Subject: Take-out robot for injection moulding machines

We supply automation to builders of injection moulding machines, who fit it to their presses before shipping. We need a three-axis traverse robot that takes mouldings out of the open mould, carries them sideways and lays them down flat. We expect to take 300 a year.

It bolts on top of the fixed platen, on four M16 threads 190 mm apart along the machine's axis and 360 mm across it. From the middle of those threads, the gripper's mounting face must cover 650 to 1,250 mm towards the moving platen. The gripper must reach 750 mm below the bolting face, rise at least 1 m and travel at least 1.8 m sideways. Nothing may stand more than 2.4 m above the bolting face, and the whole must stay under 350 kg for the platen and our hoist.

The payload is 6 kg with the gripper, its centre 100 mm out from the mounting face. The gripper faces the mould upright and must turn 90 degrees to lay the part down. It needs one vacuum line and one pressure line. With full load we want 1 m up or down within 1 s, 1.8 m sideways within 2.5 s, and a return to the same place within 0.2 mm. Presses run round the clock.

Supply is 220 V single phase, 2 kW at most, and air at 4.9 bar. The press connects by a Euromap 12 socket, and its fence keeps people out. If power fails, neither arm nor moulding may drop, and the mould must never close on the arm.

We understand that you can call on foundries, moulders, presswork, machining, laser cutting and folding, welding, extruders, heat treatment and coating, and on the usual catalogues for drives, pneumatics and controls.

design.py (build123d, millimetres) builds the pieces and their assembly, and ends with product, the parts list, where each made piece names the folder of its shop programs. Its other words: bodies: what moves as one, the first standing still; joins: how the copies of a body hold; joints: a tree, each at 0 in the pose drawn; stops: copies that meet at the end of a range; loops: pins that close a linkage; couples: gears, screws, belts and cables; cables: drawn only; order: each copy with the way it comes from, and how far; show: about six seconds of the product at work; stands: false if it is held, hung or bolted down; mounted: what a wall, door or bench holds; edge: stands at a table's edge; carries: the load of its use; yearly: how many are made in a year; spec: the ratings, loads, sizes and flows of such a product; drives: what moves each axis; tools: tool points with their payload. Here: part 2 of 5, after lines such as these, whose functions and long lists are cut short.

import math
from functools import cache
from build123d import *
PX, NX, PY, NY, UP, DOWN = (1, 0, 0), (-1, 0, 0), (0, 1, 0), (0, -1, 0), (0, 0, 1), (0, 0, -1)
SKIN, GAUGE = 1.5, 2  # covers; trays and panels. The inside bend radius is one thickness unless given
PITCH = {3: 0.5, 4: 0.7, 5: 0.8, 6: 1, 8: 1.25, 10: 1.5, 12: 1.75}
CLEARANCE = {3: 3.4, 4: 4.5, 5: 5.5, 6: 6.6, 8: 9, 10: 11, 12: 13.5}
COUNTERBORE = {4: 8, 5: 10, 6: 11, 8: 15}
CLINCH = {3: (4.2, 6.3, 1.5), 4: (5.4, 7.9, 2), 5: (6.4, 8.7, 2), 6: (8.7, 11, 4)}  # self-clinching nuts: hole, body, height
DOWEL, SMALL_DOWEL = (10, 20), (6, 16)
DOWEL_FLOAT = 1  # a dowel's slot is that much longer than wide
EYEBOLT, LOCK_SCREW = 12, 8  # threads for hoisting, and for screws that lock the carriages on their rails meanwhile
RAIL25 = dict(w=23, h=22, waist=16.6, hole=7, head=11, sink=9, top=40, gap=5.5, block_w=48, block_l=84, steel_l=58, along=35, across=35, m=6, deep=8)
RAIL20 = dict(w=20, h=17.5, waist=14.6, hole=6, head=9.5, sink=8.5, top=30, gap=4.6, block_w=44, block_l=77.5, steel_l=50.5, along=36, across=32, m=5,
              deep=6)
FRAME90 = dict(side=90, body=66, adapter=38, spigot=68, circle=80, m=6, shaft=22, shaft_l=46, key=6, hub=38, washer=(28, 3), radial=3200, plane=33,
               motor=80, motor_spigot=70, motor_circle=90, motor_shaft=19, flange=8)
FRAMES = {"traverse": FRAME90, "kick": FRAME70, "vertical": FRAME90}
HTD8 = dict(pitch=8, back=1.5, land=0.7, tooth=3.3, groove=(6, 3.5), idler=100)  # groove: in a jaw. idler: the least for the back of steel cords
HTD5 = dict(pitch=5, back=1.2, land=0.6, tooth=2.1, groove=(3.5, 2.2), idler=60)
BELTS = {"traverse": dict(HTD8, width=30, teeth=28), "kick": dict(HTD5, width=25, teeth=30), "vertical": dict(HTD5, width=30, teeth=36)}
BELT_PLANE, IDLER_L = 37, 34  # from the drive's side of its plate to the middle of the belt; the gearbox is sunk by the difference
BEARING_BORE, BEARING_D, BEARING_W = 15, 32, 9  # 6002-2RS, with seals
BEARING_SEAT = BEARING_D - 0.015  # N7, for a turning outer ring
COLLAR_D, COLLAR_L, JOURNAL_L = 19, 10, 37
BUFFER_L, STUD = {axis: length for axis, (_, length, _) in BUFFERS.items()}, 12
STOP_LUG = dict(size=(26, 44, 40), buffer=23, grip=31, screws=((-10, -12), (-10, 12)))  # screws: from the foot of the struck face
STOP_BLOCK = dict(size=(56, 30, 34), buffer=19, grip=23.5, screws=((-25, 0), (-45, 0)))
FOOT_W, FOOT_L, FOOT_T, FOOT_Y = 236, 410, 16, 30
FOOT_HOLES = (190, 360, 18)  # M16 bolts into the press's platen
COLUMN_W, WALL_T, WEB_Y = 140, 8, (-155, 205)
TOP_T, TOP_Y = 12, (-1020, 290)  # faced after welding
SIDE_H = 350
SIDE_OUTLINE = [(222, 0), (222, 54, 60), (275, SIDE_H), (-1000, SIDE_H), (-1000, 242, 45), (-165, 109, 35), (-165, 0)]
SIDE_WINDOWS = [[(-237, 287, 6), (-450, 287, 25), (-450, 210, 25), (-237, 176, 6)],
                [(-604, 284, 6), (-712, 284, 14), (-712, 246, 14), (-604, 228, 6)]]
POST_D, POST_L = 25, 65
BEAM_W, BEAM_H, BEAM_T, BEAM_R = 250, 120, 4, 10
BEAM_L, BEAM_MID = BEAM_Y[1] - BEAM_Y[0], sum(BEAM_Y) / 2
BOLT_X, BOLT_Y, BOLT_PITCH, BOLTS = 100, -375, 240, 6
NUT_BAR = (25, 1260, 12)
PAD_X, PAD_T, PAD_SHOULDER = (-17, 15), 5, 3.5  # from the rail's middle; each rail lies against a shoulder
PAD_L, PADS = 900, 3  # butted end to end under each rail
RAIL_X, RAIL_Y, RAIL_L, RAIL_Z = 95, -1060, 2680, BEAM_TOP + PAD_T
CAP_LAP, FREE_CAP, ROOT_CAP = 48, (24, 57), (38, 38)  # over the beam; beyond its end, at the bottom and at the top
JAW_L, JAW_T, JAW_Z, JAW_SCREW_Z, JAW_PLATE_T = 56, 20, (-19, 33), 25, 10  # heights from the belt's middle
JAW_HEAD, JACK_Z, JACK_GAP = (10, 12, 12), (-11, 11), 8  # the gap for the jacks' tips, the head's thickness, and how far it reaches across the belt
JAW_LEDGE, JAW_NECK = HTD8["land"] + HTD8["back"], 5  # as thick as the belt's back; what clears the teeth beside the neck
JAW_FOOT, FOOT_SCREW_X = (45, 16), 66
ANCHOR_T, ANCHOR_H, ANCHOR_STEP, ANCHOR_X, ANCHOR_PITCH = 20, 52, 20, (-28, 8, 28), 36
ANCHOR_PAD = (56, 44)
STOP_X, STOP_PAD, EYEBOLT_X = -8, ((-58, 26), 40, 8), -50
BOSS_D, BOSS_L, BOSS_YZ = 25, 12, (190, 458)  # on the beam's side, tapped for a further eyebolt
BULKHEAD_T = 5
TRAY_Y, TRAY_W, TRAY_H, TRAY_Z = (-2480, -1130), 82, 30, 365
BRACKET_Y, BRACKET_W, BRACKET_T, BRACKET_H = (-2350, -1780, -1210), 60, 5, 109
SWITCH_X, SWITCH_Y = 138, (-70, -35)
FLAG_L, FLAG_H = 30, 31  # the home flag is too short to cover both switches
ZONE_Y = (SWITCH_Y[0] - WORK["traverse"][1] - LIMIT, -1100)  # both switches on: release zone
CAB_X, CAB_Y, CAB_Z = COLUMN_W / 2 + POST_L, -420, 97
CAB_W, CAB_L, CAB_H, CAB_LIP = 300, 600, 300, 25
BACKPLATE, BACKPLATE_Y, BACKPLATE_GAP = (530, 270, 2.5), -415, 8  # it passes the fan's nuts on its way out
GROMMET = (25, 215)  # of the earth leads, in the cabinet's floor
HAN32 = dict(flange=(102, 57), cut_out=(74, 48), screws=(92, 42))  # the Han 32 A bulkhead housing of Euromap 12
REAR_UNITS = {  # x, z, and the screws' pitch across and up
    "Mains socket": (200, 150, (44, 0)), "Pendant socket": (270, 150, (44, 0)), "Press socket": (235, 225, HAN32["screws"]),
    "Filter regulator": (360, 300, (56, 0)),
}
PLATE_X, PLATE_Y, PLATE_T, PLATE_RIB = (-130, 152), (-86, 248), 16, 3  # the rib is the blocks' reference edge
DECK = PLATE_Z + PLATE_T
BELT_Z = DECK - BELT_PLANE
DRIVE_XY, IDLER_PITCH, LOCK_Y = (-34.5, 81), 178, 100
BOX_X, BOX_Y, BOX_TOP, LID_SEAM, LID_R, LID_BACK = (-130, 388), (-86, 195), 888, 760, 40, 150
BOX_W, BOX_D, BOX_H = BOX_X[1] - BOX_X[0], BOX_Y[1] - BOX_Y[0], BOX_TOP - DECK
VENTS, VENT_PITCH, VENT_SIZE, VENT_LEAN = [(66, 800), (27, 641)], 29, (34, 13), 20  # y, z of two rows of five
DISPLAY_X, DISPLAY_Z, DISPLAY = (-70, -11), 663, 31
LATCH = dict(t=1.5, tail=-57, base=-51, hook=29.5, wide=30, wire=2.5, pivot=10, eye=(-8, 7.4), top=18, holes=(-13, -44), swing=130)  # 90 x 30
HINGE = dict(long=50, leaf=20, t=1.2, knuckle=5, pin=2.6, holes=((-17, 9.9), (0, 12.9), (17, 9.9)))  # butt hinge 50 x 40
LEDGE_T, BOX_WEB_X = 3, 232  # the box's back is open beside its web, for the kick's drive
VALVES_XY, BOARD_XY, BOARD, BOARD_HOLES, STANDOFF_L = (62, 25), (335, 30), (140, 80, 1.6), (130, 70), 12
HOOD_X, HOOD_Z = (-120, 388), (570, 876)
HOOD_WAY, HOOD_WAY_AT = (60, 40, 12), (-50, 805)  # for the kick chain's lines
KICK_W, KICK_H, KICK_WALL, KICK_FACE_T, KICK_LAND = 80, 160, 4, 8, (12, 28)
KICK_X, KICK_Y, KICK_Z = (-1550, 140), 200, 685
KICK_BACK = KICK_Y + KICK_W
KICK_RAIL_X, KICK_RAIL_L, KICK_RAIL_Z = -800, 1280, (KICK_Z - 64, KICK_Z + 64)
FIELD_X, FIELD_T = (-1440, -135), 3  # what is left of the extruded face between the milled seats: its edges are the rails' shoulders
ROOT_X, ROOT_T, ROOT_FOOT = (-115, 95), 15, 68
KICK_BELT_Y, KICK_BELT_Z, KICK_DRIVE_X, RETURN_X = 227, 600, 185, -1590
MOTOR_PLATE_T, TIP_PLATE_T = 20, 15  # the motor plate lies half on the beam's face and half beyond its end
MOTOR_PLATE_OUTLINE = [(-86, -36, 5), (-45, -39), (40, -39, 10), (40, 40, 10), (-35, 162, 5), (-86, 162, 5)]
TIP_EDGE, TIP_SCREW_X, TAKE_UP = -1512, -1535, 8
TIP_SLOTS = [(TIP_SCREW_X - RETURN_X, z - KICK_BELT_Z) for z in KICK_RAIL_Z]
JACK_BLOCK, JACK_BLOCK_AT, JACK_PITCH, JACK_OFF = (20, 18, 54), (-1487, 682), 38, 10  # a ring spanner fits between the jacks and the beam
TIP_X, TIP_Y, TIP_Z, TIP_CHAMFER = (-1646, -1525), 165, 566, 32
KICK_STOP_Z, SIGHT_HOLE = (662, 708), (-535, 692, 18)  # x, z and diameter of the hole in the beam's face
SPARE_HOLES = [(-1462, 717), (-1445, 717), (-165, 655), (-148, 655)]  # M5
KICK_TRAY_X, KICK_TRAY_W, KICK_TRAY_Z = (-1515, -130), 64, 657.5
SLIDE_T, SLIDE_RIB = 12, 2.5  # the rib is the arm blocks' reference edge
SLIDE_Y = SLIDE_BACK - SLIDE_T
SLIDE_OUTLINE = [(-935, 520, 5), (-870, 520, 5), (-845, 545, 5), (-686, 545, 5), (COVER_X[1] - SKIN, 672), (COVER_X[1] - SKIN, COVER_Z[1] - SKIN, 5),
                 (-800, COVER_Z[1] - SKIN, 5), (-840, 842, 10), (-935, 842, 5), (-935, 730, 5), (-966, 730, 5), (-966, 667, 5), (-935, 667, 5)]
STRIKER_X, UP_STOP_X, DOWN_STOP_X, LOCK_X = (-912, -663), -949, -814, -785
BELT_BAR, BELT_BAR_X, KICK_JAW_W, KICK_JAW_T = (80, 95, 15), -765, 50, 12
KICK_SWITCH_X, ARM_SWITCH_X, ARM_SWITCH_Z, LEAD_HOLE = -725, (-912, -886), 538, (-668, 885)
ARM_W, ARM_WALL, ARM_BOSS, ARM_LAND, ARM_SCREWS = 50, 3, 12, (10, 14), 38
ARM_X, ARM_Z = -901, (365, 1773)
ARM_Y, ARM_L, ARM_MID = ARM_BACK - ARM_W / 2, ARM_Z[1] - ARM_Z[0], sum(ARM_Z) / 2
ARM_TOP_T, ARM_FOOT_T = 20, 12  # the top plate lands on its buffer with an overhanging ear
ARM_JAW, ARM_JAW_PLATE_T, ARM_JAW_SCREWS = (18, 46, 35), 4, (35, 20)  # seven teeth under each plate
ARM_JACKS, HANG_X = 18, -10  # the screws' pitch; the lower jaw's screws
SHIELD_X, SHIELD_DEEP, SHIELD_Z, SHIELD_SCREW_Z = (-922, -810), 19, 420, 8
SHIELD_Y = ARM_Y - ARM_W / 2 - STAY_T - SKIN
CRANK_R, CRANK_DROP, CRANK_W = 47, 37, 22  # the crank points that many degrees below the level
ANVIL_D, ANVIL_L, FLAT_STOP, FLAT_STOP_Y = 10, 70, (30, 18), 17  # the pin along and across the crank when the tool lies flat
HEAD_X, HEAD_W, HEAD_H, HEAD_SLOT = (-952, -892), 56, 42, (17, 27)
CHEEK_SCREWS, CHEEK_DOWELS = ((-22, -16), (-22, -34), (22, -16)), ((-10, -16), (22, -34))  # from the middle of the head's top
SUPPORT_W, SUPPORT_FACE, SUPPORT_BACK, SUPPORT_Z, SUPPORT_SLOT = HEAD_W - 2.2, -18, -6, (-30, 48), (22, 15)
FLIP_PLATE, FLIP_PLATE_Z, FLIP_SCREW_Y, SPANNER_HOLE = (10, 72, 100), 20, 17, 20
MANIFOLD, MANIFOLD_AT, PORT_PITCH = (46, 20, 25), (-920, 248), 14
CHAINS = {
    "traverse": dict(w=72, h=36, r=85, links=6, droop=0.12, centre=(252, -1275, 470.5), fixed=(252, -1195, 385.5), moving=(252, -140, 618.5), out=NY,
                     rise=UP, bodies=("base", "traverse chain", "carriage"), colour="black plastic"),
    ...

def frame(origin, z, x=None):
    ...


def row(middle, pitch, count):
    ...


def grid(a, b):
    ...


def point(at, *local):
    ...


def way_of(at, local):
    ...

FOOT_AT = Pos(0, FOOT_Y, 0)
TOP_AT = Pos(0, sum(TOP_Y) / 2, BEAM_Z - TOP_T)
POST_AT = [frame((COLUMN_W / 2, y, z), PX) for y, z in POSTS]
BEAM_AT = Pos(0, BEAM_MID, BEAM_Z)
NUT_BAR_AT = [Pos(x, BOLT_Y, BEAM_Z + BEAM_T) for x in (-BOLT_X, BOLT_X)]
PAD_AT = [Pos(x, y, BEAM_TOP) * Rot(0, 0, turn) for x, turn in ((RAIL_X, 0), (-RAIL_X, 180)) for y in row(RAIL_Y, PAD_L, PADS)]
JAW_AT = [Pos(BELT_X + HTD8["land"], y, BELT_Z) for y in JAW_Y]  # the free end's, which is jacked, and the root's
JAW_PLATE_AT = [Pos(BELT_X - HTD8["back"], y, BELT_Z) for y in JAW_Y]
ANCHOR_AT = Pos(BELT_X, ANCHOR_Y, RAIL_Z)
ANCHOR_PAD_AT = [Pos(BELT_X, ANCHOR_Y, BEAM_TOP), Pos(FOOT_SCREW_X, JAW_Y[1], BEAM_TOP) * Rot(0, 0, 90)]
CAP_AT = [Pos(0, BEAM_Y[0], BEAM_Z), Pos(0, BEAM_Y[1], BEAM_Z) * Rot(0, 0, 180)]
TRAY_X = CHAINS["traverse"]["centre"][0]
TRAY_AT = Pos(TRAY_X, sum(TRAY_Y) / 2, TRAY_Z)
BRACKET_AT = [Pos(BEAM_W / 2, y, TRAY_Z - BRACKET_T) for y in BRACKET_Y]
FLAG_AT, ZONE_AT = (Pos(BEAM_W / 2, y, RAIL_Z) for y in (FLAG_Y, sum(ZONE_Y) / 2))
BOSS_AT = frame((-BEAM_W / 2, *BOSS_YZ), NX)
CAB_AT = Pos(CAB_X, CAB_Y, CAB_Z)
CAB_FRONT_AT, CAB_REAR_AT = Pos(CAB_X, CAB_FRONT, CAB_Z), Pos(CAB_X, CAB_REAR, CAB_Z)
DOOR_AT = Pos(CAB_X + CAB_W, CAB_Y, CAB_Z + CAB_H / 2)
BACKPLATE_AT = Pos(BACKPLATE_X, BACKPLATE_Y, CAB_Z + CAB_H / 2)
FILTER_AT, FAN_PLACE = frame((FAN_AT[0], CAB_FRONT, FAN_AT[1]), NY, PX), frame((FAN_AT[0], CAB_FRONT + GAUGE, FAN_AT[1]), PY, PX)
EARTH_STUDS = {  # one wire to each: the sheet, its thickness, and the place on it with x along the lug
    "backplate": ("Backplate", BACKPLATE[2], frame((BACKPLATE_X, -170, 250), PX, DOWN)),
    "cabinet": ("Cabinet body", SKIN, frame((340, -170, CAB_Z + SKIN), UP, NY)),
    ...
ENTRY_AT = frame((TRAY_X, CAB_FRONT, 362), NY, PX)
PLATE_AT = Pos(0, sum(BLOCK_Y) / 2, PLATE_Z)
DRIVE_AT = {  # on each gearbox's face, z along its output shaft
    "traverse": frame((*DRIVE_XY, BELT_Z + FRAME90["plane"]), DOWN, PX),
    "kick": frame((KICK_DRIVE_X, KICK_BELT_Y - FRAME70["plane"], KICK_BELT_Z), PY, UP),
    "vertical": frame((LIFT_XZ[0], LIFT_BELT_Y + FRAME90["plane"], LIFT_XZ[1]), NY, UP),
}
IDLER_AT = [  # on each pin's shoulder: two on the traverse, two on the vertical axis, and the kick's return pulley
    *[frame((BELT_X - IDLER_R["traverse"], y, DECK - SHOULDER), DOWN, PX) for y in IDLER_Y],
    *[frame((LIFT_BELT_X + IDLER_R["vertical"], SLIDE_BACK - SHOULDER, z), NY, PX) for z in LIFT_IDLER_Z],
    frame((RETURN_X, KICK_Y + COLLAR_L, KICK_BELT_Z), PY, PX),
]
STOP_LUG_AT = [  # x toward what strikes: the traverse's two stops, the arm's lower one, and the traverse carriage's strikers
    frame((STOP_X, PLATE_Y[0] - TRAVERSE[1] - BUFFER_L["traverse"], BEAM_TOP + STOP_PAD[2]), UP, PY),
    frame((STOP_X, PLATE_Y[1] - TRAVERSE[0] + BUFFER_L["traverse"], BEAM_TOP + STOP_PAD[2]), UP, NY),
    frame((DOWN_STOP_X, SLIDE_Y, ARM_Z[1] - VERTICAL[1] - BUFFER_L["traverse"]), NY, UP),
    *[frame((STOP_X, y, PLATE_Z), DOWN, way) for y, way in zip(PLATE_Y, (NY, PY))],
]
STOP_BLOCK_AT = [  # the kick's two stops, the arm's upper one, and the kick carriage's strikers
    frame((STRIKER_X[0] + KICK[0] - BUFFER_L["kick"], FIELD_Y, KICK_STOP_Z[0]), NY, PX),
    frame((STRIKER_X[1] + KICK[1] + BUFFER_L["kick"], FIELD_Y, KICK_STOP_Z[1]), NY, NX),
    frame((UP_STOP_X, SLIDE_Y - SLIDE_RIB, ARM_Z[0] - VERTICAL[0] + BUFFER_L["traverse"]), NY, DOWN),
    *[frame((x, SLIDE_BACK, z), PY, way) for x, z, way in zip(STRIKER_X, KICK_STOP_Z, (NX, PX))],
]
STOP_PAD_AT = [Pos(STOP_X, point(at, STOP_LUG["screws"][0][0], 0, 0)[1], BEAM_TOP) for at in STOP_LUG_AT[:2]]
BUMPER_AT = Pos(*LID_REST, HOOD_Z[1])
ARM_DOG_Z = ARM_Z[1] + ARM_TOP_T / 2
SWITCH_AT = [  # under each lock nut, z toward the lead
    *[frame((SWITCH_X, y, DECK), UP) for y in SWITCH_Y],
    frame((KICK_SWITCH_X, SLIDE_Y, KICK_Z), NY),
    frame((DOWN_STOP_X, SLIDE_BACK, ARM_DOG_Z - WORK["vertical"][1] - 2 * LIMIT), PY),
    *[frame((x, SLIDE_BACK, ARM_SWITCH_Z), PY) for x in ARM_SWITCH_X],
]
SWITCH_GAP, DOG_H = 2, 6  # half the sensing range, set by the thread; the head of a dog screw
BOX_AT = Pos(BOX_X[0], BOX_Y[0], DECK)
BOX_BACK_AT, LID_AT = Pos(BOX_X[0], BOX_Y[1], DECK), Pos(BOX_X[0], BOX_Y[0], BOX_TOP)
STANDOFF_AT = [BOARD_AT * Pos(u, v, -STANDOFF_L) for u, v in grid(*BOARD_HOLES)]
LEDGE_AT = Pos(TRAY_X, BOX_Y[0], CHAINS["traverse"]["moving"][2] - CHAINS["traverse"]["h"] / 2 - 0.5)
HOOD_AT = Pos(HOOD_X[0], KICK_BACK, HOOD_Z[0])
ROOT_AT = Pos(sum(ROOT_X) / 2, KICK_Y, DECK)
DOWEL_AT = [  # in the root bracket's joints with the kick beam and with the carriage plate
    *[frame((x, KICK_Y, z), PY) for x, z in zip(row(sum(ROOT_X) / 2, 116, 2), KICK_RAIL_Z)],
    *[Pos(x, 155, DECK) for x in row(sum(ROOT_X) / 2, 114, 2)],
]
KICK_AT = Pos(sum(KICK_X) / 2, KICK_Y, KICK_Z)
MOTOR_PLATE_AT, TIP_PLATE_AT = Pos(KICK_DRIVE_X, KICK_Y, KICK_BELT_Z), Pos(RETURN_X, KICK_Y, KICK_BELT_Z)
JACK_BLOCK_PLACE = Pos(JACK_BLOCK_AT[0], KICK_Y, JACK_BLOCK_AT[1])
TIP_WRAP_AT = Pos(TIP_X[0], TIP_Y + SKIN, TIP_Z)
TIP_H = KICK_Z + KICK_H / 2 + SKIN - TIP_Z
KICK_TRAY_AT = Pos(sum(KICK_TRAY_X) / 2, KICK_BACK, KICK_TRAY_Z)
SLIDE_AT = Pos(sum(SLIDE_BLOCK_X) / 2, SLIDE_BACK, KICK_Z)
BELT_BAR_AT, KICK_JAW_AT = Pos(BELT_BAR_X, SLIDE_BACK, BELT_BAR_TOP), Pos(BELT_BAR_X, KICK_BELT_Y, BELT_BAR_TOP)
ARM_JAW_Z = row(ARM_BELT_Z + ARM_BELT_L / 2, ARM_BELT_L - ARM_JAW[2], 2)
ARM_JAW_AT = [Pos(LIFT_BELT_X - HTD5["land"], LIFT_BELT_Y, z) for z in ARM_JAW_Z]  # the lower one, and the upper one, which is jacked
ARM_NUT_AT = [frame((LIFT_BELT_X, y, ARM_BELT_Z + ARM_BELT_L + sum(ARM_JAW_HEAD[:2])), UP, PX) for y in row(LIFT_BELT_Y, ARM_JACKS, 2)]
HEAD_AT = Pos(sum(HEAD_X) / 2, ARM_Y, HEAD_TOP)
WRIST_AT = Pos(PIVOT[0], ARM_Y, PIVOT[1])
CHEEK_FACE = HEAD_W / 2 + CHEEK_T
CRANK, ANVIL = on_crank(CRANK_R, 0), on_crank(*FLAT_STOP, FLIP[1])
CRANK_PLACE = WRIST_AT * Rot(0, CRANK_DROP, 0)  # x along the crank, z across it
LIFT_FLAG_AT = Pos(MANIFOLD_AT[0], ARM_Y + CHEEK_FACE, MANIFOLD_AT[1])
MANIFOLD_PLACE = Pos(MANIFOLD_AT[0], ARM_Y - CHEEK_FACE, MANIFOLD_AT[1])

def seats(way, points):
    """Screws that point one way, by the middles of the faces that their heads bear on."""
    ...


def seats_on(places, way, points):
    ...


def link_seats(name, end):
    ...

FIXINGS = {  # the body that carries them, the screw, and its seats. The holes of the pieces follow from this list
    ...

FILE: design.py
    "arm jaws": ("arm", "Screw M4x16", seats_on(ARM_JAW_AT, PX, [(7.8 - ARM_JAW[0], u, v) for u, v in grid(*ARM_JAW_SCREWS)])),
    "lower jaw": ("arm", "Screw M6x25", seats_on(ARM_JAW_AT[:1], DOWN, [(HANG_X, y, ARM_Z[0] - ARM_JAW_Z[0]) for y in row(0, ARM_JACKS, 2)])),
    "arm jacks": ("arm", "Screw M6x40", [at * Pos(0, 0, ARM_Z[1] + ARM_TOP_T - at.position.Z) for at in ARM_NUT_AT]),
    "arm dog": ("arm", "Screw M6x8", seats(NY, [(DOWN_STOP_X, SLIDE_Y - SWITCH_GAP - DOG_H, ARM_DOG_Z)])),
    "stay": ("arm", "Screw M5x25", seats(PY, [(ARM_X + ARM_SCREWS / 2, SHIELD_Y + SKIN + 6, SHIELD_Z + z) for z in (19, 32)])),
    "shield top": ("arm", "Button screw M4x8", seats(PY, [(x, SHIELD_Y, ARM_Z[1] + ARM_TOP_T / 2) for x in row(sum(SHIELD_X) / 2, 70, 2)])),
    "shield foot": ("arm", "Button screw M4x8", seats(PY, [(x, SHIELD_Y, SHIELD_Z + SHIELD_SCREW_Z) for x in (-878, -836)])),
    "hanger": ("arm", "Button screw M5x10", seats(PX, [(ARM_X - ARM_W / 2 - GAUGE, y, z) for y in row(ARM_Y, ARM_SCREWS, 2) for z in (1620, 1715)])),
    "arm chain head": ("arm", "Button screw M4x8", link_seats("arm", 1)),
    "wrist head": ("arm", "Screw M6x25", seats_on([HEAD_AT], UP, [(x, 0, HEAD_SLOT[1] - HEAD_H) for x in (-23, 23)])),
    "cheeks": ("arm", "Screw M5x16",
               [s for w in (1, -1) for s in seats_on([HEAD_AT], (0, w, 0), [(x, -w * CHEEK_FACE, z) for x, z in CHEEK_SCREWS])]),
    "manifold": ("arm", "Screw M4x25", seats_on([MANIFOLD_PLACE], PY, [(x, -MANIFOLD[1], 0) for x in row(0, MANIFOLD[0] - 12, 2)])),
    "lift flag": ("arm", "Button screw M4x8", seats_on([LIFT_FLAG_AT], NY, [(x, GAUGE, 0) for x in row(0, MANIFOLD[0] - 12, 2)])),
    "flip plate": ("flip", "Screw M5x16",
                   seats_on([WRIST_AT], PX, [(SUPPORT_FACE - FLIP_PLATE[0] + 5.5, w * FLIP_SCREW_Y, z) for w in (-1, 1) for z in (-20, 40)])),
    "crank pin": ("flip", "Set screw M4x6", seats_on([CRANK_PLACE], NX, [(CRANK_R + CRANK_W / 2, -FLAT_STOP_Y, 0)])),
    "upright stop": ("flip", "Set screw M8x25", seats_on([WRIST_AT], PX, [(ANVIL[0] - ANVIL_D / 2 - 25, 0, ANVIL[1])])),
    "flat stop": ("flip", "Set screw M8x30", seats_on([CRANK_PLACE], UP, [(FLAT_STOP[0], FLAT_STOP_Y, FLAT_STOP[1] - ANVIL_D / 2 - 30)])),
}
CLINCHED = {  # screws into thin sheet: from under the head to the sheet's far face, and the sheets, which share their clinch nuts equally
    "units": (2 + BACKPLATE[2], ["Backplate"]),
    "entry": (3 + GAUGE, ["Cabinet front"]),
    "sockets": (3 + GAUGE, ["Cabinet rear"]),
    "door": (SKIN + GAUGE, ["Cabinet front", "Cabinet rear"]),
    "traverse chain foot": (3 + GAUGE, ["Traverse tray"]),
    "traverse chain head": (3 + LEDGE_T, ["Chain ledge"]),
    "kick chain foot": (3 + GAUGE, ["Kick tray"]),
    "arm chain head": (3 + GAUGE, ["Chain hanger"]),
    "ledge": (LEDGE_T + SKIN, ["Box wall"]),
    "latch": (LATCH["t"] + SKIN, ["Box wall"]),
    "catch": (LATCH["t"] + SKIN, ["Lid"]),
    "fixed leaves": (HINGE["t"] + 0.5 + SKIN, ["Box back"]),
    "lid leaves": (HINGE["t"] + 0.5 + SKIN, ["Lid"]),
}


def size_of(screw):
    return tuple(int(v) for v in screw.rpartition("M")[2].split("x"))


def screws(screw):
    """All copies of one screw, in the order of the list."""
    return [seat * make_screw(screw) for _, kind, places in FIXINGS.values() if kind == screw for seat in places]


def clinch_nuts():
    """Thread, sheet, body and place of each clinch nut."""
    nuts = [(6, "Hood", "carriage", BUMPER_AT * frame((0, 0, -SKIN), DOWN))]
    for name, (grip, sheets) in CLINCHED.items():
        body, screw, places = FIXINGS[name]
        nuts += [(size_of(screw)[0], sheets[k * len(sheets) // len(places)], body, at * frame((0, 0, -grip), DOWN)) for k, at in enumerate(places)]
    return nuts


def clinched(d):
    return [at * make_clinch_nut(d) for size, _, _, at in clinch_nuts() if size == d]


# ================================================================ Features
LOW = (Align.CENTER, Align.CENTER, Align.MIN)
HIGH = (Align.CENTER, Align.CENTER, Align.MAX)
FRONT = Plane.XZ  # sketches in x and z; its normal is -y
SIDE = Plane.YZ  # sketches in y and z; its normal is +x


def outline(corners):
    """A polygon; a third number at a corner is its radius."""
    with BuildSketch() as sketch:
        Polygon(*[c[:2] for c in corners], align=None)
        for x, y, *radius in corners:
            if radius:
                fillet(sketch.vertices().sort_by_distance((x, y, 0))[0], radius[0])
    return sketch.sketch


def oblong(x0, x1, y0, y1, *radius):
    return [(x0, y0, *radius), (x1, y0, *radius), (x1, y1, *radius), (x0, y1, *radius)]


def slab(plane, corners, thick, mode=Mode.ADD):
    extrude(plane * outline(corners), amount=thick, dir=plane.z_dir, mode=mode)


def brick(x0, x1, y0, y1, z0, z1, mode=Mode.ADD):
    with Locations((x0, y0, z0)):
        Box(x1 - x0, y1 - y0, z1 - z0, align=Align.MIN, mode=mode)


def pegs(points, way, d, length, mode=Mode.ADD):
    with Locations(*[frame(p, way) for p in points]):
        Cylinder(d / 2, length, align=LOW, mode=mode)


def bores(points, way, d, depth):
    pegs(points, way, d, depth, Mode.SUBTRACT)


def slots(plane, centres, length, width, depth, angle=0):
    with BuildSketch(plane) as sketch:
        with Locations(*centres):
            SlotOverall(length, width, rotation=angle)
    extrude(sketch.sketch, amount=depth, dir=plane.z_dir, mode=Mode.SUBTRACT)


def turned(profile):
    """A solid of revolution about z through (radius, z) corners."""
    revolve(FRONT * outline(profile), Axis.Z)


def screw_axes(at, name):
    _, screw, places = FIXINGS[name]
    return *size_of(screw), [at.inverse() * seat for seat in places]


def clear_holes(at, *names):
    """Clearance holes for those screws, in the piece that stands at `at`."""
    for name in names:
        d, length, places = screw_axes(at, name)
        with Locations(*places):
            Cylinder(CLEARANCE[d] / 2, length, align=HIGH, mode=Mode.SUBTRACT)


def sunk_holes(at, *names):
    """The same, counterbored or countersunk for the heads."""
    clear_holes(at, *names)
    for name in names:
        d, _, places = screw_axes(at, name)
        with Locations(*places):
            if FIXINGS[name][1].startswith("Countersunk"):
                Cone(CLEARANCE[d] / 2, 1.125 * d, 1.125 * d - CLEARANCE[d] / 2, align=HIGH, mode=Mode.SUBTRACT)
            else:
                Cylinder(COUNTERBORE[d] / 2, 45, align=LOW, mode=Mode.SUBTRACT)


def tapped_through(at, *names):
    for name in names:
        d, length, places = screw_axes(at, name)
        with Locations(*places):
            Cylinder(d / 2, length + 10, align=HIGH, mode=Mode.SUBTRACT)


def tapped_blind(at, *names, travel=0):
    """The thread runs two pitches past the screw's tip and its travel, and its drill two more."""
    for name in names:
        d, length, places = screw_axes(at, name)
        with Locations(*places):
            Cylinder(d / 2, length + travel + 2 * PITCH[d], align=HIGH, mode=Mode.SUBTRACT)
            Cylinder(round(d - PITCH[d] + 0.01, 1) / 2, length + travel + 4 * PITCH[d], align=HIGH, mode=Mode.SUBTRACT)


def clinch_holes(at, sheet):
    """The holes for that sheet's clinch nuts and earth stud."""
    holes = [(CLINCH[d][0], place) for d, name, _, place in clinch_nuts() if name == sheet]
    for d, place in holes + [(5, place) for name, _, place in EARTH_STUDS.values() if name == sheet]:
        with Locations(at.inverse() * place):
            Cylinder(d / 2, 4, align=HIGH, mode=Mode.SUBTRACT)


def dowel_holes(at, places, dowel=DOWEL, spare=1):
    """H7 holes for m6 dowels, longer than they by `spare`."""
    with Locations(*[at.inverse() * place for place in places]):
        Cylinder(dowel[0] / 2, dowel[1] + spare, mode=Mode.SUBTRACT)


def dowel_slot(at, pair, dowel=DOWEL):
    """The second dowel's slot, in the joint's face. It points at the first dowel's hole, and so takes up the scatter of their distance."""
    first, second = (at.inverse() * place for place in pair)
    with BuildSketch(Plane(second.position, x_dir=first.position - second.position, z_dir=way_of(second, UP))) as slot:
        SlotOverall(dowel[0] + DOWEL_FLOAT, dowel[0])
    return slot.sketch


def hole_and_slot(at, pair, dowel=DOWEL, spare=1):
    """Seats for two dowels that stand in the other piece: an H7 hole locates, and a slot of the same width keeps it from turning."""
    dowel_holes(at, pair[:1], dowel, spare)
    extrude(dowel_slot(at, pair, dowel), amount=(dowel[1] + spare) / 2, both=True, mode=Mode.SUBTRACT)


def strip(path, t, radius=None):
    """The section of a bent strip whose metal lies left of the path. A third number at a corner is its inside radius."""
    ways = [(Vector(b[:2]) - Vector(a[:2])).normalized() for a, b in zip(path, path[1:])]
    near, far = [], []
    for corner, a, b in zip(path, [ways[0], *ways], [*ways, ways[-1]]):
        left = Vector(-a.Y - b.Y, a.X + b.X) * (t / (1 + a.dot(b)))
        r, turn = corner[2] if len(corner) > 2 else radius or t, a.cross(b).Z
        near.append((*corner[:2], *([r + t * (turn > 0)] if abs(turn) > 1e-6 else [])))
        far.append((corner[0] + left.X, corner[1] + left.Y, *([r + t * (turn < 0)] if abs(turn) > 1e-6 else [])))
    return near + far[::-1]


def bend(plane, a, b, t, angle=90, radius=None):
    """Bends the edge a to b of a panel (metal on its left) toward the plane's normal. Gives the next panel's plane, with x from b to a."""
    a, b = plane.from_local_coords(a), plane.from_local_coords(b)
    up, back = plane.z_dir, (a - b).normalized()
    hinge = Axis(b + up * ((radius or t) + t), back)
    revolve(Face(Wire.make_polygon([a, b, b + up * t, a + up * t])), hinge, angle)
    return Plane(hinge.position + (b - hinge.position).rotate(hinge, angle), x_dir=back, z_dir=up.rotate(hinge, angle))


def flange(plane, a, b, t, height, angle=90, radius=None):
    """A plain flange; height is its flat part."""
    slab(bend(plane, a, b, t, angle, radius), oblong(0, math.dist(a, b), 0, height), t)


def seen_in(plane, points):
    """Corners given in the piece's coordinates, for a sketch in that plane."""
    return [(*tuple(plane.to_local_coords(Vector(p[:3])))[:2], *p[3:]) for p in points]


def gearbox_seat(at, axis):
    """The recess for a gearbox, the H7 seat of its h7 spigot, and the way for its pulley's hub."""
    f = FRAMES[axis]
    with Locations(at.inverse() * DRIVE_AT[axis]):
        Cylinder(f["side"] / 2 + 0.5, 20, align=HIGH, mode=Mode.SUBTRACT)
        Cylinder(f["spigot"] / 2, 4, align=LOW, mode=Mode.SUBTRACT)
        Cylinder(f["hub"] / 2 + 3, 20, align=LOW, mode=Mode.SUBTRACT)


def pin_seats(at, places):
    """H7 seats; the play comes off the idler pins' collars."""
    with Locations(*[at.inverse() * place * Pos(0, 0, -COLLAR_L) for place in places]):
        Cylinder(COLLAR_D / 2, COLLAR_L, align=LOW, mode=Mode.SUBTRACT)


def switch_holes(at, places):
    with Locations(*[at.inverse() * place for place in places]):  # M12 x 1
        Cylinder(6, 20, align=HIGH, mode=Mode.SUBTRACT)


# ================================================================ Pedestal
def make_foot_plate():
    with BuildPart() as foot:
        slab(Plane.XY, oblong(-FOOT_W / 2, FOOT_W / 2, -FOOT_L / 2, FOOT_L / 2, 10), FOOT_T)
        bores([(x, y, 0) for x, y in grid(*FOOT_HOLES[:2])], UP, FOOT_HOLES[2], FOOT_T)
        tapped_through(FOOT_AT, "foot earth")
    return foot.part


def make_pedestal_side():
    with BuildPart() as side:
        slab(SIDE, SIDE_OUTLINE, WALL_T)
        for window in SIDE_WINDOWS:
            slab(SIDE, window, WALL_T, Mode.SUBTRACT)
    return side.part


def make_pedestal_web():
    with BuildPart() as web:
        slab(FRONT, oblong(WALL_T - COLUMN_W / 2, COLUMN_W / 2 - WALL_T, 0, SIDE_H), WALL_T)
    return web.part


def make_pedestal_top():
    half = (TOP_Y[1] - TOP_Y[0]) / 2
    with BuildPart() as top:
        slab(Plane.XY, oblong(-BEAM_W / 2, BEAM_W / 2, -half, half, 10), TOP_T)
        for y0, y1 in ((-610, -250), (-200, 160), (240, 530)):  # lightening windows
            slab(Plane.XY, oblong(-48, 48, y0, y1, 20), TOP_T, Mode.SUBTRACT)
        clear_holes(TOP_AT, "beam")
    return top.part


def make_cabinet_post():
    r = POST_D / 2
    with BuildPart() as post:
        turned([(0, 0), (r, 0), (r, POST_L - 0.5), (r - 0.5, POST_L), (0, POST_L)])
        tapped_blind(POST_AT[0], "cabinet")
    return post.part


# ================================================================ Traverse beam
def make_traverse_beam():
    with BuildPart() as beam:
        with BuildSketch(FRONT):
            with Locations((0, BEAM_H / 2)):
                RectangleRounded(BEAM_W, BEAM_H, BEAM_R)
                RectangleRounded(BEAM_W - 2 * BEAM_T, BEAM_H - 2 * BEAM_T, BEAM_R - BEAM_T, mode=Mode.SUBTRACT)
        extrude(amount=BEAM_L / 2, both=True)
        clear_holes(BEAM_AT, "beam")
        tapped_through(BEAM_AT, "traverse rails", "anchor", "root jaw", "traverse stops", "caps", "tray", "flags", "zone flag")
        bores([(EYEBOLT_X, at.position.Y - BEAM_MID, BEAM_H) for at in STOP_PAD_AT], DOWN, EYEBOLT, BEAM_T)
        bores([(BEAM_AT.inverse() * BOSS_AT).position], PX, EYEBOLT, BEAM_T)
    return beam.part


def make_beam_boss():
    r, thread = BOSS_D / 2, EYEBOLT / 2
    with BuildPart() as boss:
        turned([(thread, 0), (r, 0), (r, BOSS_L - 1), (r - 1, BOSS_L), (thread, BOSS_L)])
    return boss.part


def make_bulkhead():  # keeps the beam's end square under the kick beam's twist
    x, z = BEAM_W / 2 - BEAM_T - 0.2, BEAM_H / 2 - BEAM_T - 0.2
    with BuildPart() as bulkhead:
        slab(FRONT, oblong(-x, x, -z, z, BEAM_R - BEAM_T), BULKHEAD_T)
        for middle in (-BOLT_X, BOLT_X):  # ways for the nut bars
            slab(FRONT, oblong(*row(middle, NUT_BAR[0] + 3, 2), -z - 5, NUT_BAR[2] + 2 - z, 1.5), BULKHEAD_T, Mode.SUBTRACT)
        slots(FRONT, [(0, 0)], 130, 50, BULKHEAD_T)
    return bulkhead.part


def make_stop_pad():
    span, length, t = STOP_PAD
    with BuildPart() as pad:
        slab(Plane.XY, oblong(*span, -length / 2, length / 2, 4), t)
        tapped_through(STOP_PAD_AT[0], "traverse stops")
        bores([(EYEBOLT_X - STOP_X, 0, 0)], UP, EYEBOLT, t)  # for an M12 eyebolt, DIN 580, above the robot's centre of mass
    return pad.part


def make_nut_bar():
    with BuildPart() as bar:
        Box(*NUT_BAR, align=LOW)
        tapped_through(NUT_BAR_AT[0], "beam")
    return bar.part


def make_rail_pad():
    with BuildPart() as pad:
        brick(*PAD_X, -PAD_L / 2, PAD_L / 2, 0, PAD_T)
        brick(PAD_X[0], -RAIL25["w"] / 2, -PAD_L / 2, PAD_L / 2, PAD_T, PAD_T + PAD_SHOULDER)
        tapped_through(PAD_AT[0], "traverse rails")
    return pad.part


def make_anchor_pad():
    length, width = ANCHOR_PAD
    with BuildPart() as pad:
        brick(-length / 2, length / 2, -ANCHOR_T / 2, width - ANCHOR_T / 2, 0, PAD_T)
        tapped_through(ANCHOR_PAD_AT[0], "anchor")
    return pad.part


def make_belt_anchor():
    left, step, right = ANCHOR_X
    with BuildPart() as anchor:
        corners = [(left, 0), (right, 0), (right, ANCHOR_STEP), (step, ANCHOR_STEP, 2), (step, ANCHOR_H, 14), (left, ANCHOR_H, 2)]
        slab(FRONT.offset(-ANCHOR_T / 2), corners, ANCHOR_T)
        sunk_holes(ANCHOR_AT, "anchor")
        clear_holes(ANCHOR_AT, "traverse jacks")
        bores([(0, -ANCHOR_T / 2, BELT_Z - RAIL_Z)], PY, 6, ANCHOR_T)  # M6, for the jacks' lock
    return anchor.part


def traverse_grip(at):
    """Grooves for seven teeth of an HTD 8M belt, between two ledges as thick as the belt's back, on which the plate is screwed."""
    (wide, deep), edge = HTD8["groove"], BELTS["traverse"]["width"] / 2 + 0.3
    brick(-JAW_LEDGE, JAW_T, -JAW_L / 2, JAW_L / 2, *JAW_Z)
    brick(-JAW_LEDGE, 0, -JAW_L / 2, JAW_L / 2, -edge, edge, Mode.SUBTRACT)
    slots(SIDE.offset(-JAW_LEDGE), [(y, edge - 20) for y in row(0, HTD8["pitch"], JAW_L // HTD8["pitch"])], 40 + wide, wide, JAW_LEDGE + deep, 90)
    tapped_blind(at, "traverse jaws")


def make_traverse_jaw():  # its head reaches across the belt's end, so that the jacks pull in line with the cords and aren't bent
    gap, thick, reach = JAW_HEAD
    neck, head = -JAW_L / 2, -JAW_L / 2 - gap
    with BuildPart() as jaw:
        traverse_grip(JAW_AT[0])
        brick(JAW_NECK, JAW_T, head, neck, *JAW_Z)
        brick(-reach, JAW_T, head - thick, head, *JAW_Z)
        bores([(-HTD8["land"], head, z) for z in JACK_Z], NY, 8, thick)  # M8
    return jaw.part


def make_root_jaw():
    width, height = JAW_FOOT
    with BuildPart() as jaw:
        traverse_grip(JAW_AT[1])
        brick(JAW_T, width - JAW_LEDGE, -JAW_L / 2, JAW_L / 2, JAW_Z[0], JAW_Z[0] + height)
        clear_holes(JAW_AT[1], "root jaw")
    return jaw.part


def make_traverse_jaw_plate():
    with BuildPart() as plate:
        slab(SIDE.offset(-JAW_PLATE_T), oblong(-JAW_L / 2, JAW_L / 2, *JAW_Z, 2), JAW_PLATE_T)
        sunk_holes(JAW_PLATE_AT[0], "traverse jaws")
    return plate.part


def end_stop(stop, at, fixing):
    """A block that carries a buffer, or strikes one."""
    length, width, height = stop["size"]
    with BuildPart() as block:
        brick(-length, 0, -width / 2, width / 2, 0, height)
        sunk_holes(at, fixing)
        bores([(0, 0, stop["buffer"])], NX, 8, STUD + 2 * PITCH[8])  # M8, for the buffer's stud
        bores([(0, 0, stop["buffer"])], NX, 6.8, STUD + 4 * PITCH[8])
    return block.part


def make_stop_lug():
    return end_stop(STOP_LUG, STOP_LUG_AT[0], "traverse stops")


def make_stop_block():
    return end_stop(STOP_BLOCK, STOP_BLOCK_AT[0], "kick stops")


def cap_face(low, high):
    """The outside of a cap's leaning face."""
    return Plane((0, -low, -SKIN), x_dir=NX, z_dir=(0, BEAM_H + 2 * SKIN, high - low))


def end_cap(at, low, high):
    """A folded shoe over the beam's end, which reaches `low` past it at the bottom and `high` at the top."""
    z0, z1, half, nose = -SKIN, BEAM_H + SKIN, BEAM_W / 2 + 0.5 - SKIN, 10
    lean = math.degrees(math.atan2(high - low, z1 - z0))
    back = lambda r, angle: (r + SKIN) * math.tan(math.radians(angle / 2))
    face = cap_face(low, high)
    v0, v1 = back(SKIN, 90 - lean), math.hypot(high - low, z1 - z0) - back(nose, 90 + lean)
    inset = lambda z: 2 * SKIN / math.cos(math.radians(lean)) - low - (z - z0) * math.tan(math.radians(lean))
    with BuildPart() as cap:
        slab(face, oblong(-half, half, v0, v1), SKIN)
        flange(face, (-half, v0), (half, v0), SKIN, low + CAP_LAP - v0, 90 - lean)
        flange(face, (half, v1), (-half, v1), SKIN, high + 2 - back(nose, 90 + lean), 90 + lean, nose)
        for a, b in (((half, v0), (half, v1)), ((-half, v1), (-half, v0))):
            cheek = bend(face, a, b, SKIN)
            corners = [(0, inset(z0), z0), (0, CAP_LAP, z0), (0, CAP_LAP, z1 - 13), (0, 9, z1 - 13), (0, 9, z1), (0, inset(z1), z1, nose - 2)]
            slab(cheek, seen_in(cheek, corners), SKIN)
        clear_holes(at, "caps")
    return cap.part


def make_free_end_cap():
    return end_cap(CAP_AT[0], *FREE_CAP)


def make_root_end_cap():
    return end_cap(CAP_AT[1], *ROOT_CAP)


def make_traverse_tray():
    half, length = TRAY_W / 2, TRAY_Y[1] - TRAY_Y[0]
    with BuildPart() as tray:
        slab(FRONT.offset(-length / 2), strip([(-half, TRAY_H), (-half, 0), (half, 0), (half, TRAY_H)], GAUGE), length)
        clinch_holes(TRAY_AT, "Traverse tray")
    return tray.part


def make_tray_bracket():
    with BuildPart() as bracket:
        slab(FRONT.offset(-BRACKET_W / 2), strip([(0, BRACKET_H), (0, 0), (TRAY_X + TRAY_W / 2 - BEAM_W / 2, 0)], BRACKET_T, 6), BRACKET_W)
        clear_holes(BRACKET_AT[0], "tray")
    return bracket.part


def switch_flag(at, length, fixing):
    with BuildPart() as flag:
        slab(FRONT.offset(-length / 2), strip([(24, 0), (0, 0), (0, -FLAG_H)], GAUGE), length)
        clear_holes(at, fixing)
    return flag.part


def make_home_flag():
    return switch_flag(FLAG_AT, FLAG_L, "flags")


def make_zone_flag():
    return switch_flag(ZONE_AT, ZONE_Y[1] - ZONE_Y[0], "zone flag")


# ================================================================ Cabinet
def make_cabinet_body():
    with BuildPart() as body:
        slab(FRONT.offset(-CAB_L / 2), strip([(CAB_LIP, CAB_H), (0, CAB_H), (0, 0), (CAB_W, 0)], SKIN), CAB_L)
        clear_holes(CAB_AT, "cabinet")
        clinch_holes(CAB_AT, "Cabinet body")
        bores([(*GROMMET, 0)], UP, 16, SKIN)
    return body.part


def make_cabinet_roof():
    with BuildPart() as roof:
        brick(CAB_LIP, CAB_W, -CAB_L / 2, CAB_L / 2, CAB_H - SKIN, CAB_H)
    return roof.part


def cabinet_end(inward):
    """An end panel with a lip for the door; inward is the way into the cabinet along y."""
    plane = Plane((0, 0, CAB_H / 2), x_dir=PX, z_dir=(0, inward, 0))
    half, edge = CAB_H / 2 - SKIN, CAB_W - 2 * GAUGE
    slab(plane, [(SKIN, -half, 3), (edge, -half), (edge, half), (SKIN, half, 3)], GAUGE)
    flange(plane, (edge, -half), (edge, half), GAUGE, 22)


def make_cabinet_front():
    with BuildPart() as front:
        cabinet_end(1)
        with Locations(CAB_FRONT_AT.inverse() * FILTER_AT):
            Cylinder(58, GAUGE, align=HIGH, mode=Mode.SUBTRACT)
        slab(Plane(CAB_FRONT_AT.inverse() * ENTRY_AT).offset(-GAUGE), oblong(-32, 32, -16, 16, 4), GAUGE, Mode.SUBTRACT)
        clear_holes(CAB_FRONT_AT, "fan")
        clinch_holes(CAB_FRONT_AT, "Cabinet front")
    return front.part

def make_cabinet_rear():
    with BuildPart() as rear:
        cabinet_end(-1)
        for name, (x, z, _) in REAR_UNITS.items():
            if name == "Press socket":
                wide, high = HAN32["cut_out"]
                slab(FRONT, oblong(*row(x - CAB_X, wide, 2), *row(z - CAB_Z, high, 2), 3), GAUGE, Mode.SUBTRACT)
            elif name != "Filter regulator":
                bores([(x - CAB_X, 0, z - CAB_Z)], NY, 26, GAUGE)
        slots(FRONT, [(100, z) for z in row(230, 14, 7)], 120, 6, GAUGE)
        clinch_holes(CAB_REAR_AT, "Cabinet rear")
    return rear.part


def make_cabinet_door():
    half = CAB_H / 2 + 2 * SKIN
    with BuildPart() as door:
        slab(FRONT.offset(-CAB_L / 2), strip([(-15, -half), (SKIN, -half), (SKIN, half), (-15, half)], SKIN, SKIN), CAB_L)
        clear_holes(DOOR_AT, "door")
        clinch_holes(DOOR_AT, "Cabinet door")
    return door.part


def make_backplate():
    length, height, t = BACKPLATE
    with BuildPart() as plate:
        slab(SIDE.offset(-t), oblong(-length / 2, length / 2, -height / 2, height / 2, 5), t)
        clear_holes(BACKPLATE_AT, "cabinet")
        clinch_holes(BACKPLATE_AT, "Backplate")
    return plate.part


# ================================================================ Traverse carriage and riding box
def make_carriage_plate():
    y = PLATE_AT.position.Y
    with BuildPart() as plate:
        slab(Plane.XY.offset(-PLATE_RIB), oblong(*PLATE_X, PLATE_Y[0] - y, PLATE_Y[1] - y, 5), PLATE_T + PLATE_RIB)
        brick(-RAIL_X - RAIL25["block_w"] / 2, PLATE_X[1], PLATE_Y[0] - y, PLATE_Y[1] - y, -PLATE_RIB, 0, Mode.SUBTRACT)
        gearbox_seat(PLATE_AT, "traverse")
        pin_seats(PLATE_AT, IDLER_AT[:2])
        switch_holes(PLATE_AT, SWITCH_AT[:2])
        dowel_holes(PLATE_AT, DOWEL_AT[2:])
        bores([(RAIL_X, LOCK_Y - y, 0)], UP, LOCK_SCREW, PLATE_T)
        sunk_holes(PLATE_AT, "traverse blocks", "traverse gearbox", "traverse idlers")
        tapped_through(PLATE_AT, "traverse strikers", "root foot", "box", "valves", "reservoir")
    return plate.part


def idler_roller(belt):
    r, seat, rib = belt["idler"] / 2, BEARING_SEAT / 2, BEARING_D / 2 - 2
    with BuildPart() as roller:  # seats for two 6002 bearings
        turned([(seat + 0.5, 0), (r - 1, 0), (r, 1), (r, IDLER_L - 1), (r - 1, IDLER_L), (seat + 0.5, IDLER_L), (seat, IDLER_L - 0.5),
                (seat, IDLER_L - BEARING_W), (rib, IDLER_L - BEARING_W), (rib, BEARING_W), (seat, BEARING_W), (seat, 0.5)])
    return roller.part


def make_idler_roller():
    return idler_roller(HTD8)


def make_small_idler_roller():
    return idler_roller(HTD5)


def make_idler_pin():
    collar, r, groove = COLLAR_D / 2 - 0.015, BEARING_BORE / 2, 14.3 / 2
    with BuildPart() as pin:  # groove for a DIN 471 circlip 15 x 1
        turned([(0, -COLLAR_L), (collar - 0.5, -COLLAR_L), (collar, 0.5 - COLLAR_L), (collar, 0), (r, 0), (r, IDLER_L), (groove, IDLER_L),
                (groove, IDLER_L + 1.1), (r, IDLER_L + 1.1), (r, JOURNAL_L - 0.5), (r - 0.5, JOURNAL_L), (0, JOURNAL_L)])
        tapped_blind(IDLER_AT[0], "traverse idlers")
    return pin.part


def make_box_wall():
    edge, seam, top = 2 * SKIN, LID_SEAM - DECK, BOX_H - SKIN
    front = Plane((0, 0, 0), x_dir=UP, z_dir=PY)
    window = CHAINS["traverse"]
    with BuildPart() as wall:
        slab(front, oblong(0, seam, edge, BOX_W - edge), SKIN)
        for a, b in (((0, edge), (seam, edge)), ((seam, BOX_W - edge), (0, BOX_W - edge))):
            side = bend(front, a, b, SKIN)
            slab(side, seen_in(side, [(0, edge, 0), (0, BOX_D, 0), (0, BOX_D, top), (0, edge, top, LID_R - SKIN)]), SKIN)
        slots(SIDE, [(y - BOX_Y[0], z - DECK) for middle, z in VENTS for y in row(middle, VENT_PITCH, 5)], *VENT_SIZE, BOX_W, 90 + VENT_LEAN)
        for x in DISPLAY_X:  # panel cut-outs of the pressure switches, each under two lamp holes
            u, v = x - BOX_X[0], DISPLAY_Z - DECK
            slab(FRONT.offset(-SKIN), oblong(u - DISPLAY / 2, u + DISPLAY / 2, v - DISPLAY / 2, v + DISPLAY / 2), SKIN, Mode.SUBTRACT)
            bores([(u + side, 0, v + 36) for side in (-15, 15)], PY, 5, SKIN)
        u, v = TRAY_X - BOX_X[0], window["moving"][2] - DECK
        slab(FRONT.offset(-SKIN), oblong(u - 46, u + 46, v - 19, v + 21, 16), SKIN, Mode.SUBTRACT)
        clinch_holes(BOX_AT, "Box wall")
    return wall.part


def make_box_floor():
    x0, y0 = BOX_X[0], BOX_Y[0]
    (left, right), front, root = row(DRIVE_XY[0], FRAME90["side"] + 10, 2), DRIVE_XY[1] - FRAME90["side"] / 2 - 5, KICK_Y - ROOT_FOOT - 4
    notch = [(BOX_WEB_X - 4, BOX_Y[1]), (BOX_WEB_X - 4, 186, 3), (100, 186, 3), (100, root, 3), (right, root, 3), (right, front, 8), (left, front, 8),
             (left, root, 3), (x0 + SKIN, root)]  # round the motor plate, the root bracket and the traverse drive
    with BuildPart() as floor:
        slab(Plane.XY, [(SKIN, SKIN, 3), (BOX_W - SKIN, SKIN, 3), (BOX_W - SKIN, BOX_D), *[(x - x0, y - y0, *r) for x, y, *r in notch]], GAUGE)
        bores([(SWITCH_X - x0, y - y0, 0) for y in SWITCH_Y], UP, 22, GAUGE)
        bores([(RAIL_X - x0, LOCK_Y - y0, 0)], UP, 15, GAUGE)
        bores([point(BOX_AT.inverse() * at, 0, 0, 0) for at in STANDOFF_AT], UP, 4.2, GAUGE)  # M3 clinch standoffs
        clear_holes(BOX_AT, "box", "valves", "reservoir")
        clinch_holes(BOX_AT, "Box floor")
    return floor.part


def make_box_back():
    plane, edge, web = FRONT, BOX_H - 2 * SKIN, BOX_WEB_X - BOX_X[0]
    with BuildPart() as back:
        slab(plane, [(web, GAUGE), (BOX_W - SKIN, GAUGE), (BOX_W - SKIN, edge), (SKIN, edge), (SKIN, edge - 45), (web, edge - 45, 10)], SKIN)
        flange(plane, (BOX_W - SKIN, edge), (SKIN, edge), SKIN, BOX_Y[1] - LID_BACK - 2 - 2 * SKIN)
        clinch_holes(BOX_BACK_AT, "Box back")
    return back.part


def make_lid():
    with BuildPart() as lid:
        slab(SIDE, strip([(LID_BACK - BOX_Y[0], 0), (0, 0, LID_R - SKIN), (0, LID_SEAM + 1.5 - BOX_TOP)], SKIN), BOX_W)
        clinch_holes(LID_AT, "Lid")
    return lid.part


def make_hood():
    plane = Plane((0, SKIN, 0), x_dir=PX, z_dir=NY)
    edge, width, height, deep = 2 * SKIN, HOOD_X[1] - HOOD_X[0], HOOD_Z[1] - HOOD_Z[0], KICK_BACK - BOX_Y[1] - SKIN - 0.5
    sill = KICK_Z + KICK_H / 2 + 2 - HOOD_Z[0]
    with BuildPart() as hood:
        slab(plane, oblong(edge, width - edge, 0, height - edge), SKIN)
        flange(plane, (width - edge, height - edge), (edge, height - edge), SKIN, deep)
        flange(plane, (width - edge, 0), (width - edge, height - edge - 1), SKIN, deep)
        flange(plane, (edge, height - edge - 1), (edge, sill), SKIN, deep)
        way = row(HOOD_WAY_AT[0] - HOOD_X[0], HOOD_WAY[0], 2) + row(HOOD_WAY_AT[1] - HOOD_Z[0], HOOD_WAY[1], 2)
        slab(plane, oblong(*way, HOOD_WAY[2]), SKIN, Mode.SUBTRACT)
        clinch_holes(HOOD_AT, "Hood")
        clear_holes(HOOD_AT, "hood")
    return hood.part


def make_chain_ledge():
    with BuildPart() as ledge:
        slab(SIDE.offset(-46), strip([(0, -42), (0, 0), (-66, 0)], LEDGE_T), 92)
        clear_holes(LEDGE_AT, "ledge")
        clinch_holes(LEDGE_AT, "Chain ledge")
    return ledge.part


def make_io_board():
    with BuildPart() as board:
        Box(*BOARD, align=LOW)
        bores([(u, v, 0) for u, v in grid(*BOARD_HOLES)], UP, 3.2, BOARD[2])
    return board.part


# ================================================================ Kick beam
def root_section(stock=0):
    """The angle, with that much stock on the two faces that are milled square."""
    height = KICK_Z + KICK_H / 2 - DECK
    return [(stock, -stock), (stock, height), (-ROOT_T, height), (-ROOT_T, ROOT_T, 6), (-ROOT_FOOT, ROOT_T), (-ROOT_FOOT, -stock)]


def make_root_bracket():
    length = ROOT_X[1] - ROOT_X[0]
    with BuildPart() as bracket:
        slab(SIDE.offset(-length / 2), root_section(), length)
        clear_holes(ROOT_AT, "root foot", "root wall")
        hole_and_slot(ROOT_AT, DOWEL_AT[:2])
        hole_and_slot(ROOT_AT, DOWEL_AT[2:])
    return bracket.part


def kick_section():
    """Outline and hollow of the kick beam's extrusion, with stock on its face and a land behind each rail."""
    half, inner, (deep, wide) = KICK_H / 2, KICK_H / 2 - KICK_WALL, KICK_LAND
    land = inner - wide
    hollow = [(deep, -inner, 3), (KICK_W - KICK_WALL, -inner, 3), (KICK_W - KICK_WALL, inner, 3), (deep, inner, 3), (deep, land),
              (KICK_FACE_T, land - 4), (KICK_FACE_T, 4 - land), (deep, -land)]
    return oblong(-FIELD_T, KICK_W, -half, half, 2), hollow


def make_kick_beam():
    length, (outer, hollow), (x0, _, z0) = KICK_X[1] - KICK_X[0], kick_section(), KICK_AT.position
    shoulder, wall = KICK_RAIL_Z[1] - RAIL25["w"] / 2 - z0, FIELD_T + KICK_FACE_T
    with BuildPart() as beam:
        slab(SIDE.offset(-length / 2), outer, length)
        slab(SIDE.offset(-length / 2), hollow, length, Mode.SUBTRACT)
        brick(-length / 2, length / 2, -FIELD_T, 0, -KICK_H / 2, KICK_H / 2, Mode.SUBTRACT)
        brick(FIELD_X[0] - x0, FIELD_X[1] - x0, -FIELD_T, 0, -shoulder, shoulder)
        tapped_through(KICK_AT, "kick rails", "root wall", "motor plate", "tip plate", "kick stops", "dogs", "jack block", "tip cover top",
                       "kick tray", "hood")
        bores([(x - x0, -FIELD_T, z - z0) for x, z in SPARE_HOLES], PY, 5, wall)
        bores([(SIGHT_HOLE[0] - x0, -FIELD_T, SIGHT_HOLE[1] - z0)], PY, SIGHT_HOLE[2], wall)
        dowel_holes(KICK_AT, DOWEL_AT[:2])
    return beam.part


def make_motor_plate():
    half = MOTOR_PLATE_T / 2
    with BuildPart() as plate:
        slab(FRONT.offset(-half), MOTOR_PLATE_OUTLINE, MOTOR_PLATE_T)
        brick(-100, KICK_X[1] + 1 - KICK_DRIVE_X, 0, half, -50, 170, Mode.SUBTRACT)  # rebate for the beam's end
        gearbox_seat(MOTOR_PLATE_AT, "kick")
        clear_holes(MOTOR_PLATE_AT, "motor plate")
        sunk_holes(MOTOR_PLATE_AT, "kick gearbox")
    return plate.part


def tip_plate_outline():
    edge, screw = TIP_EDGE - RETURN_X, TIP_SCREW_X - RETURN_X
    return [(-22, -20, 10), (screw + 9, -20, 5), (edge - 8, 8), (edge - 8, 34), (edge, 34), (edge, 129), (edge - 8, 129), (edge - 8, 161, 3),
            (screw - 18, 161, 5), (-22, 20, 10)]


def make_tip_plate():
    with BuildPart() as plate:
        slab(FRONT, tip_plate_outline(), TIP_PLATE_T)
        slots(FRONT, TIP_SLOTS, CLEARANCE[8] + TAKE_UP, CLEARANCE[8], TIP_PLATE_T)
        sunk_holes(TIP_PLATE_AT, "return pulley")
    return plate.part


def make_jack_block():
    length, deep, height = JACK_BLOCK
    with BuildPart() as block:
        brick(-length / 2, length / 2, -deep, 0, -height / 2, height / 2)
        clear_holes(JACK_BLOCK_PLACE, "jack block")
        tapped_through(JACK_BLOCK_PLACE, "kick jacks")
    return block.part


def tip_path():
    length = TIP_X[1] - TIP_X[0]
    return [(length, TIP_H), (TIP_CHAMFER, TIP_H), (0, TIP_H - TIP_CHAMFER), (0, 0), (length, 0)]


def make_tip_wrap():
    with BuildPart() as wrap:
        slab(FRONT, strip(tip_path(), SKIN), TIP_Y + SKIN - KICK_BACK)
        clear_holes(TIP_WRAP_AT, "tip cover top")
    return wrap.part


def make_tip_cheek():
    path = tip_path()
    with BuildPart() as cheek:
        slab(FRONT, [path[0], *[(*corner, 2 * SKIN) for corner in path[1:-1]], path[-1]], SKIN)
        for k in range(4):
            slots(FRONT, [(28 - 3.5 * k + 3, 22 + 12 * k)], 48 - 7 * k, 5, SKIN)
    return cheek.part


def make_kick_tray():
    length = KICK_TRAY_X[1] - KICK_TRAY_X[0]
    with BuildPart() as tray:
        slab(SIDE.offset(-length / 2), strip([(0, 60), (0, 0), (KICK_TRAY_W, 0), (KICK_TRAY_W, 28)], GAUGE), length)
        clear_holes(KICK_TRAY_AT, "kick tray")
        clinch_holes(KICK_TRAY_AT, "Kick tray")
    return tray.part


# ================================================================ Kick carriage
def make_slide_plate():
    x0, _, z0 = SLIDE_AT.position
    with BuildPart() as plate:
        slab(FRONT, [(x - x0, z - z0, *r) for x, z, *r in SLIDE_OUTLINE], SLIDE_T + SLIDE_RIB)
        brick(ARM_X - RAIL20["block_w"] / 2 - x0, 200, -SLIDE_T - SLIDE_RIB, -SLIDE_T, -300, 300, Mode.SUBTRACT)
        gearbox_seat(SLIDE_AT, "vertical")
        pin_seats(SLIDE_AT, IDLER_AT[2:4])
        switch_holes(SLIDE_AT, SWITCH_AT[2:])
        bores([(LEAD_HOLE[0] - x0, 0, LEAD_HOLE[1] - z0)], NY, 10, SLIDE_T)  # for the kick switch's lead
        bores([(LOCK_X - x0, 0, KICK_RAIL_Z[0] - z0)], NY, LOCK_SCREW, SLIDE_T)
        sunk_holes(SLIDE_AT, "kick blocks", "arm blocks", "vertical idlers")
        clear_holes(SLIDE_AT, "vertical gearbox", "belt bar")
        tapped_through(SLIDE_AT, "upper stop", "lower stop", "kick strikers", "shelf", "junction", "slide earth")
        tapped_blind(SLIDE_AT, "carriage cover")
    return plate.part


def make_belt_bar():
    width, length, t = BELT_BAR
    with BuildPart() as bar:
        brick(-width / 2, width / 2, 0, length, -t, 0)
        tapped_blind(BELT_BAR_AT, "belt bar")
        clear_holes(BELT_BAR_AT, "kick jaw")
    return bar.part
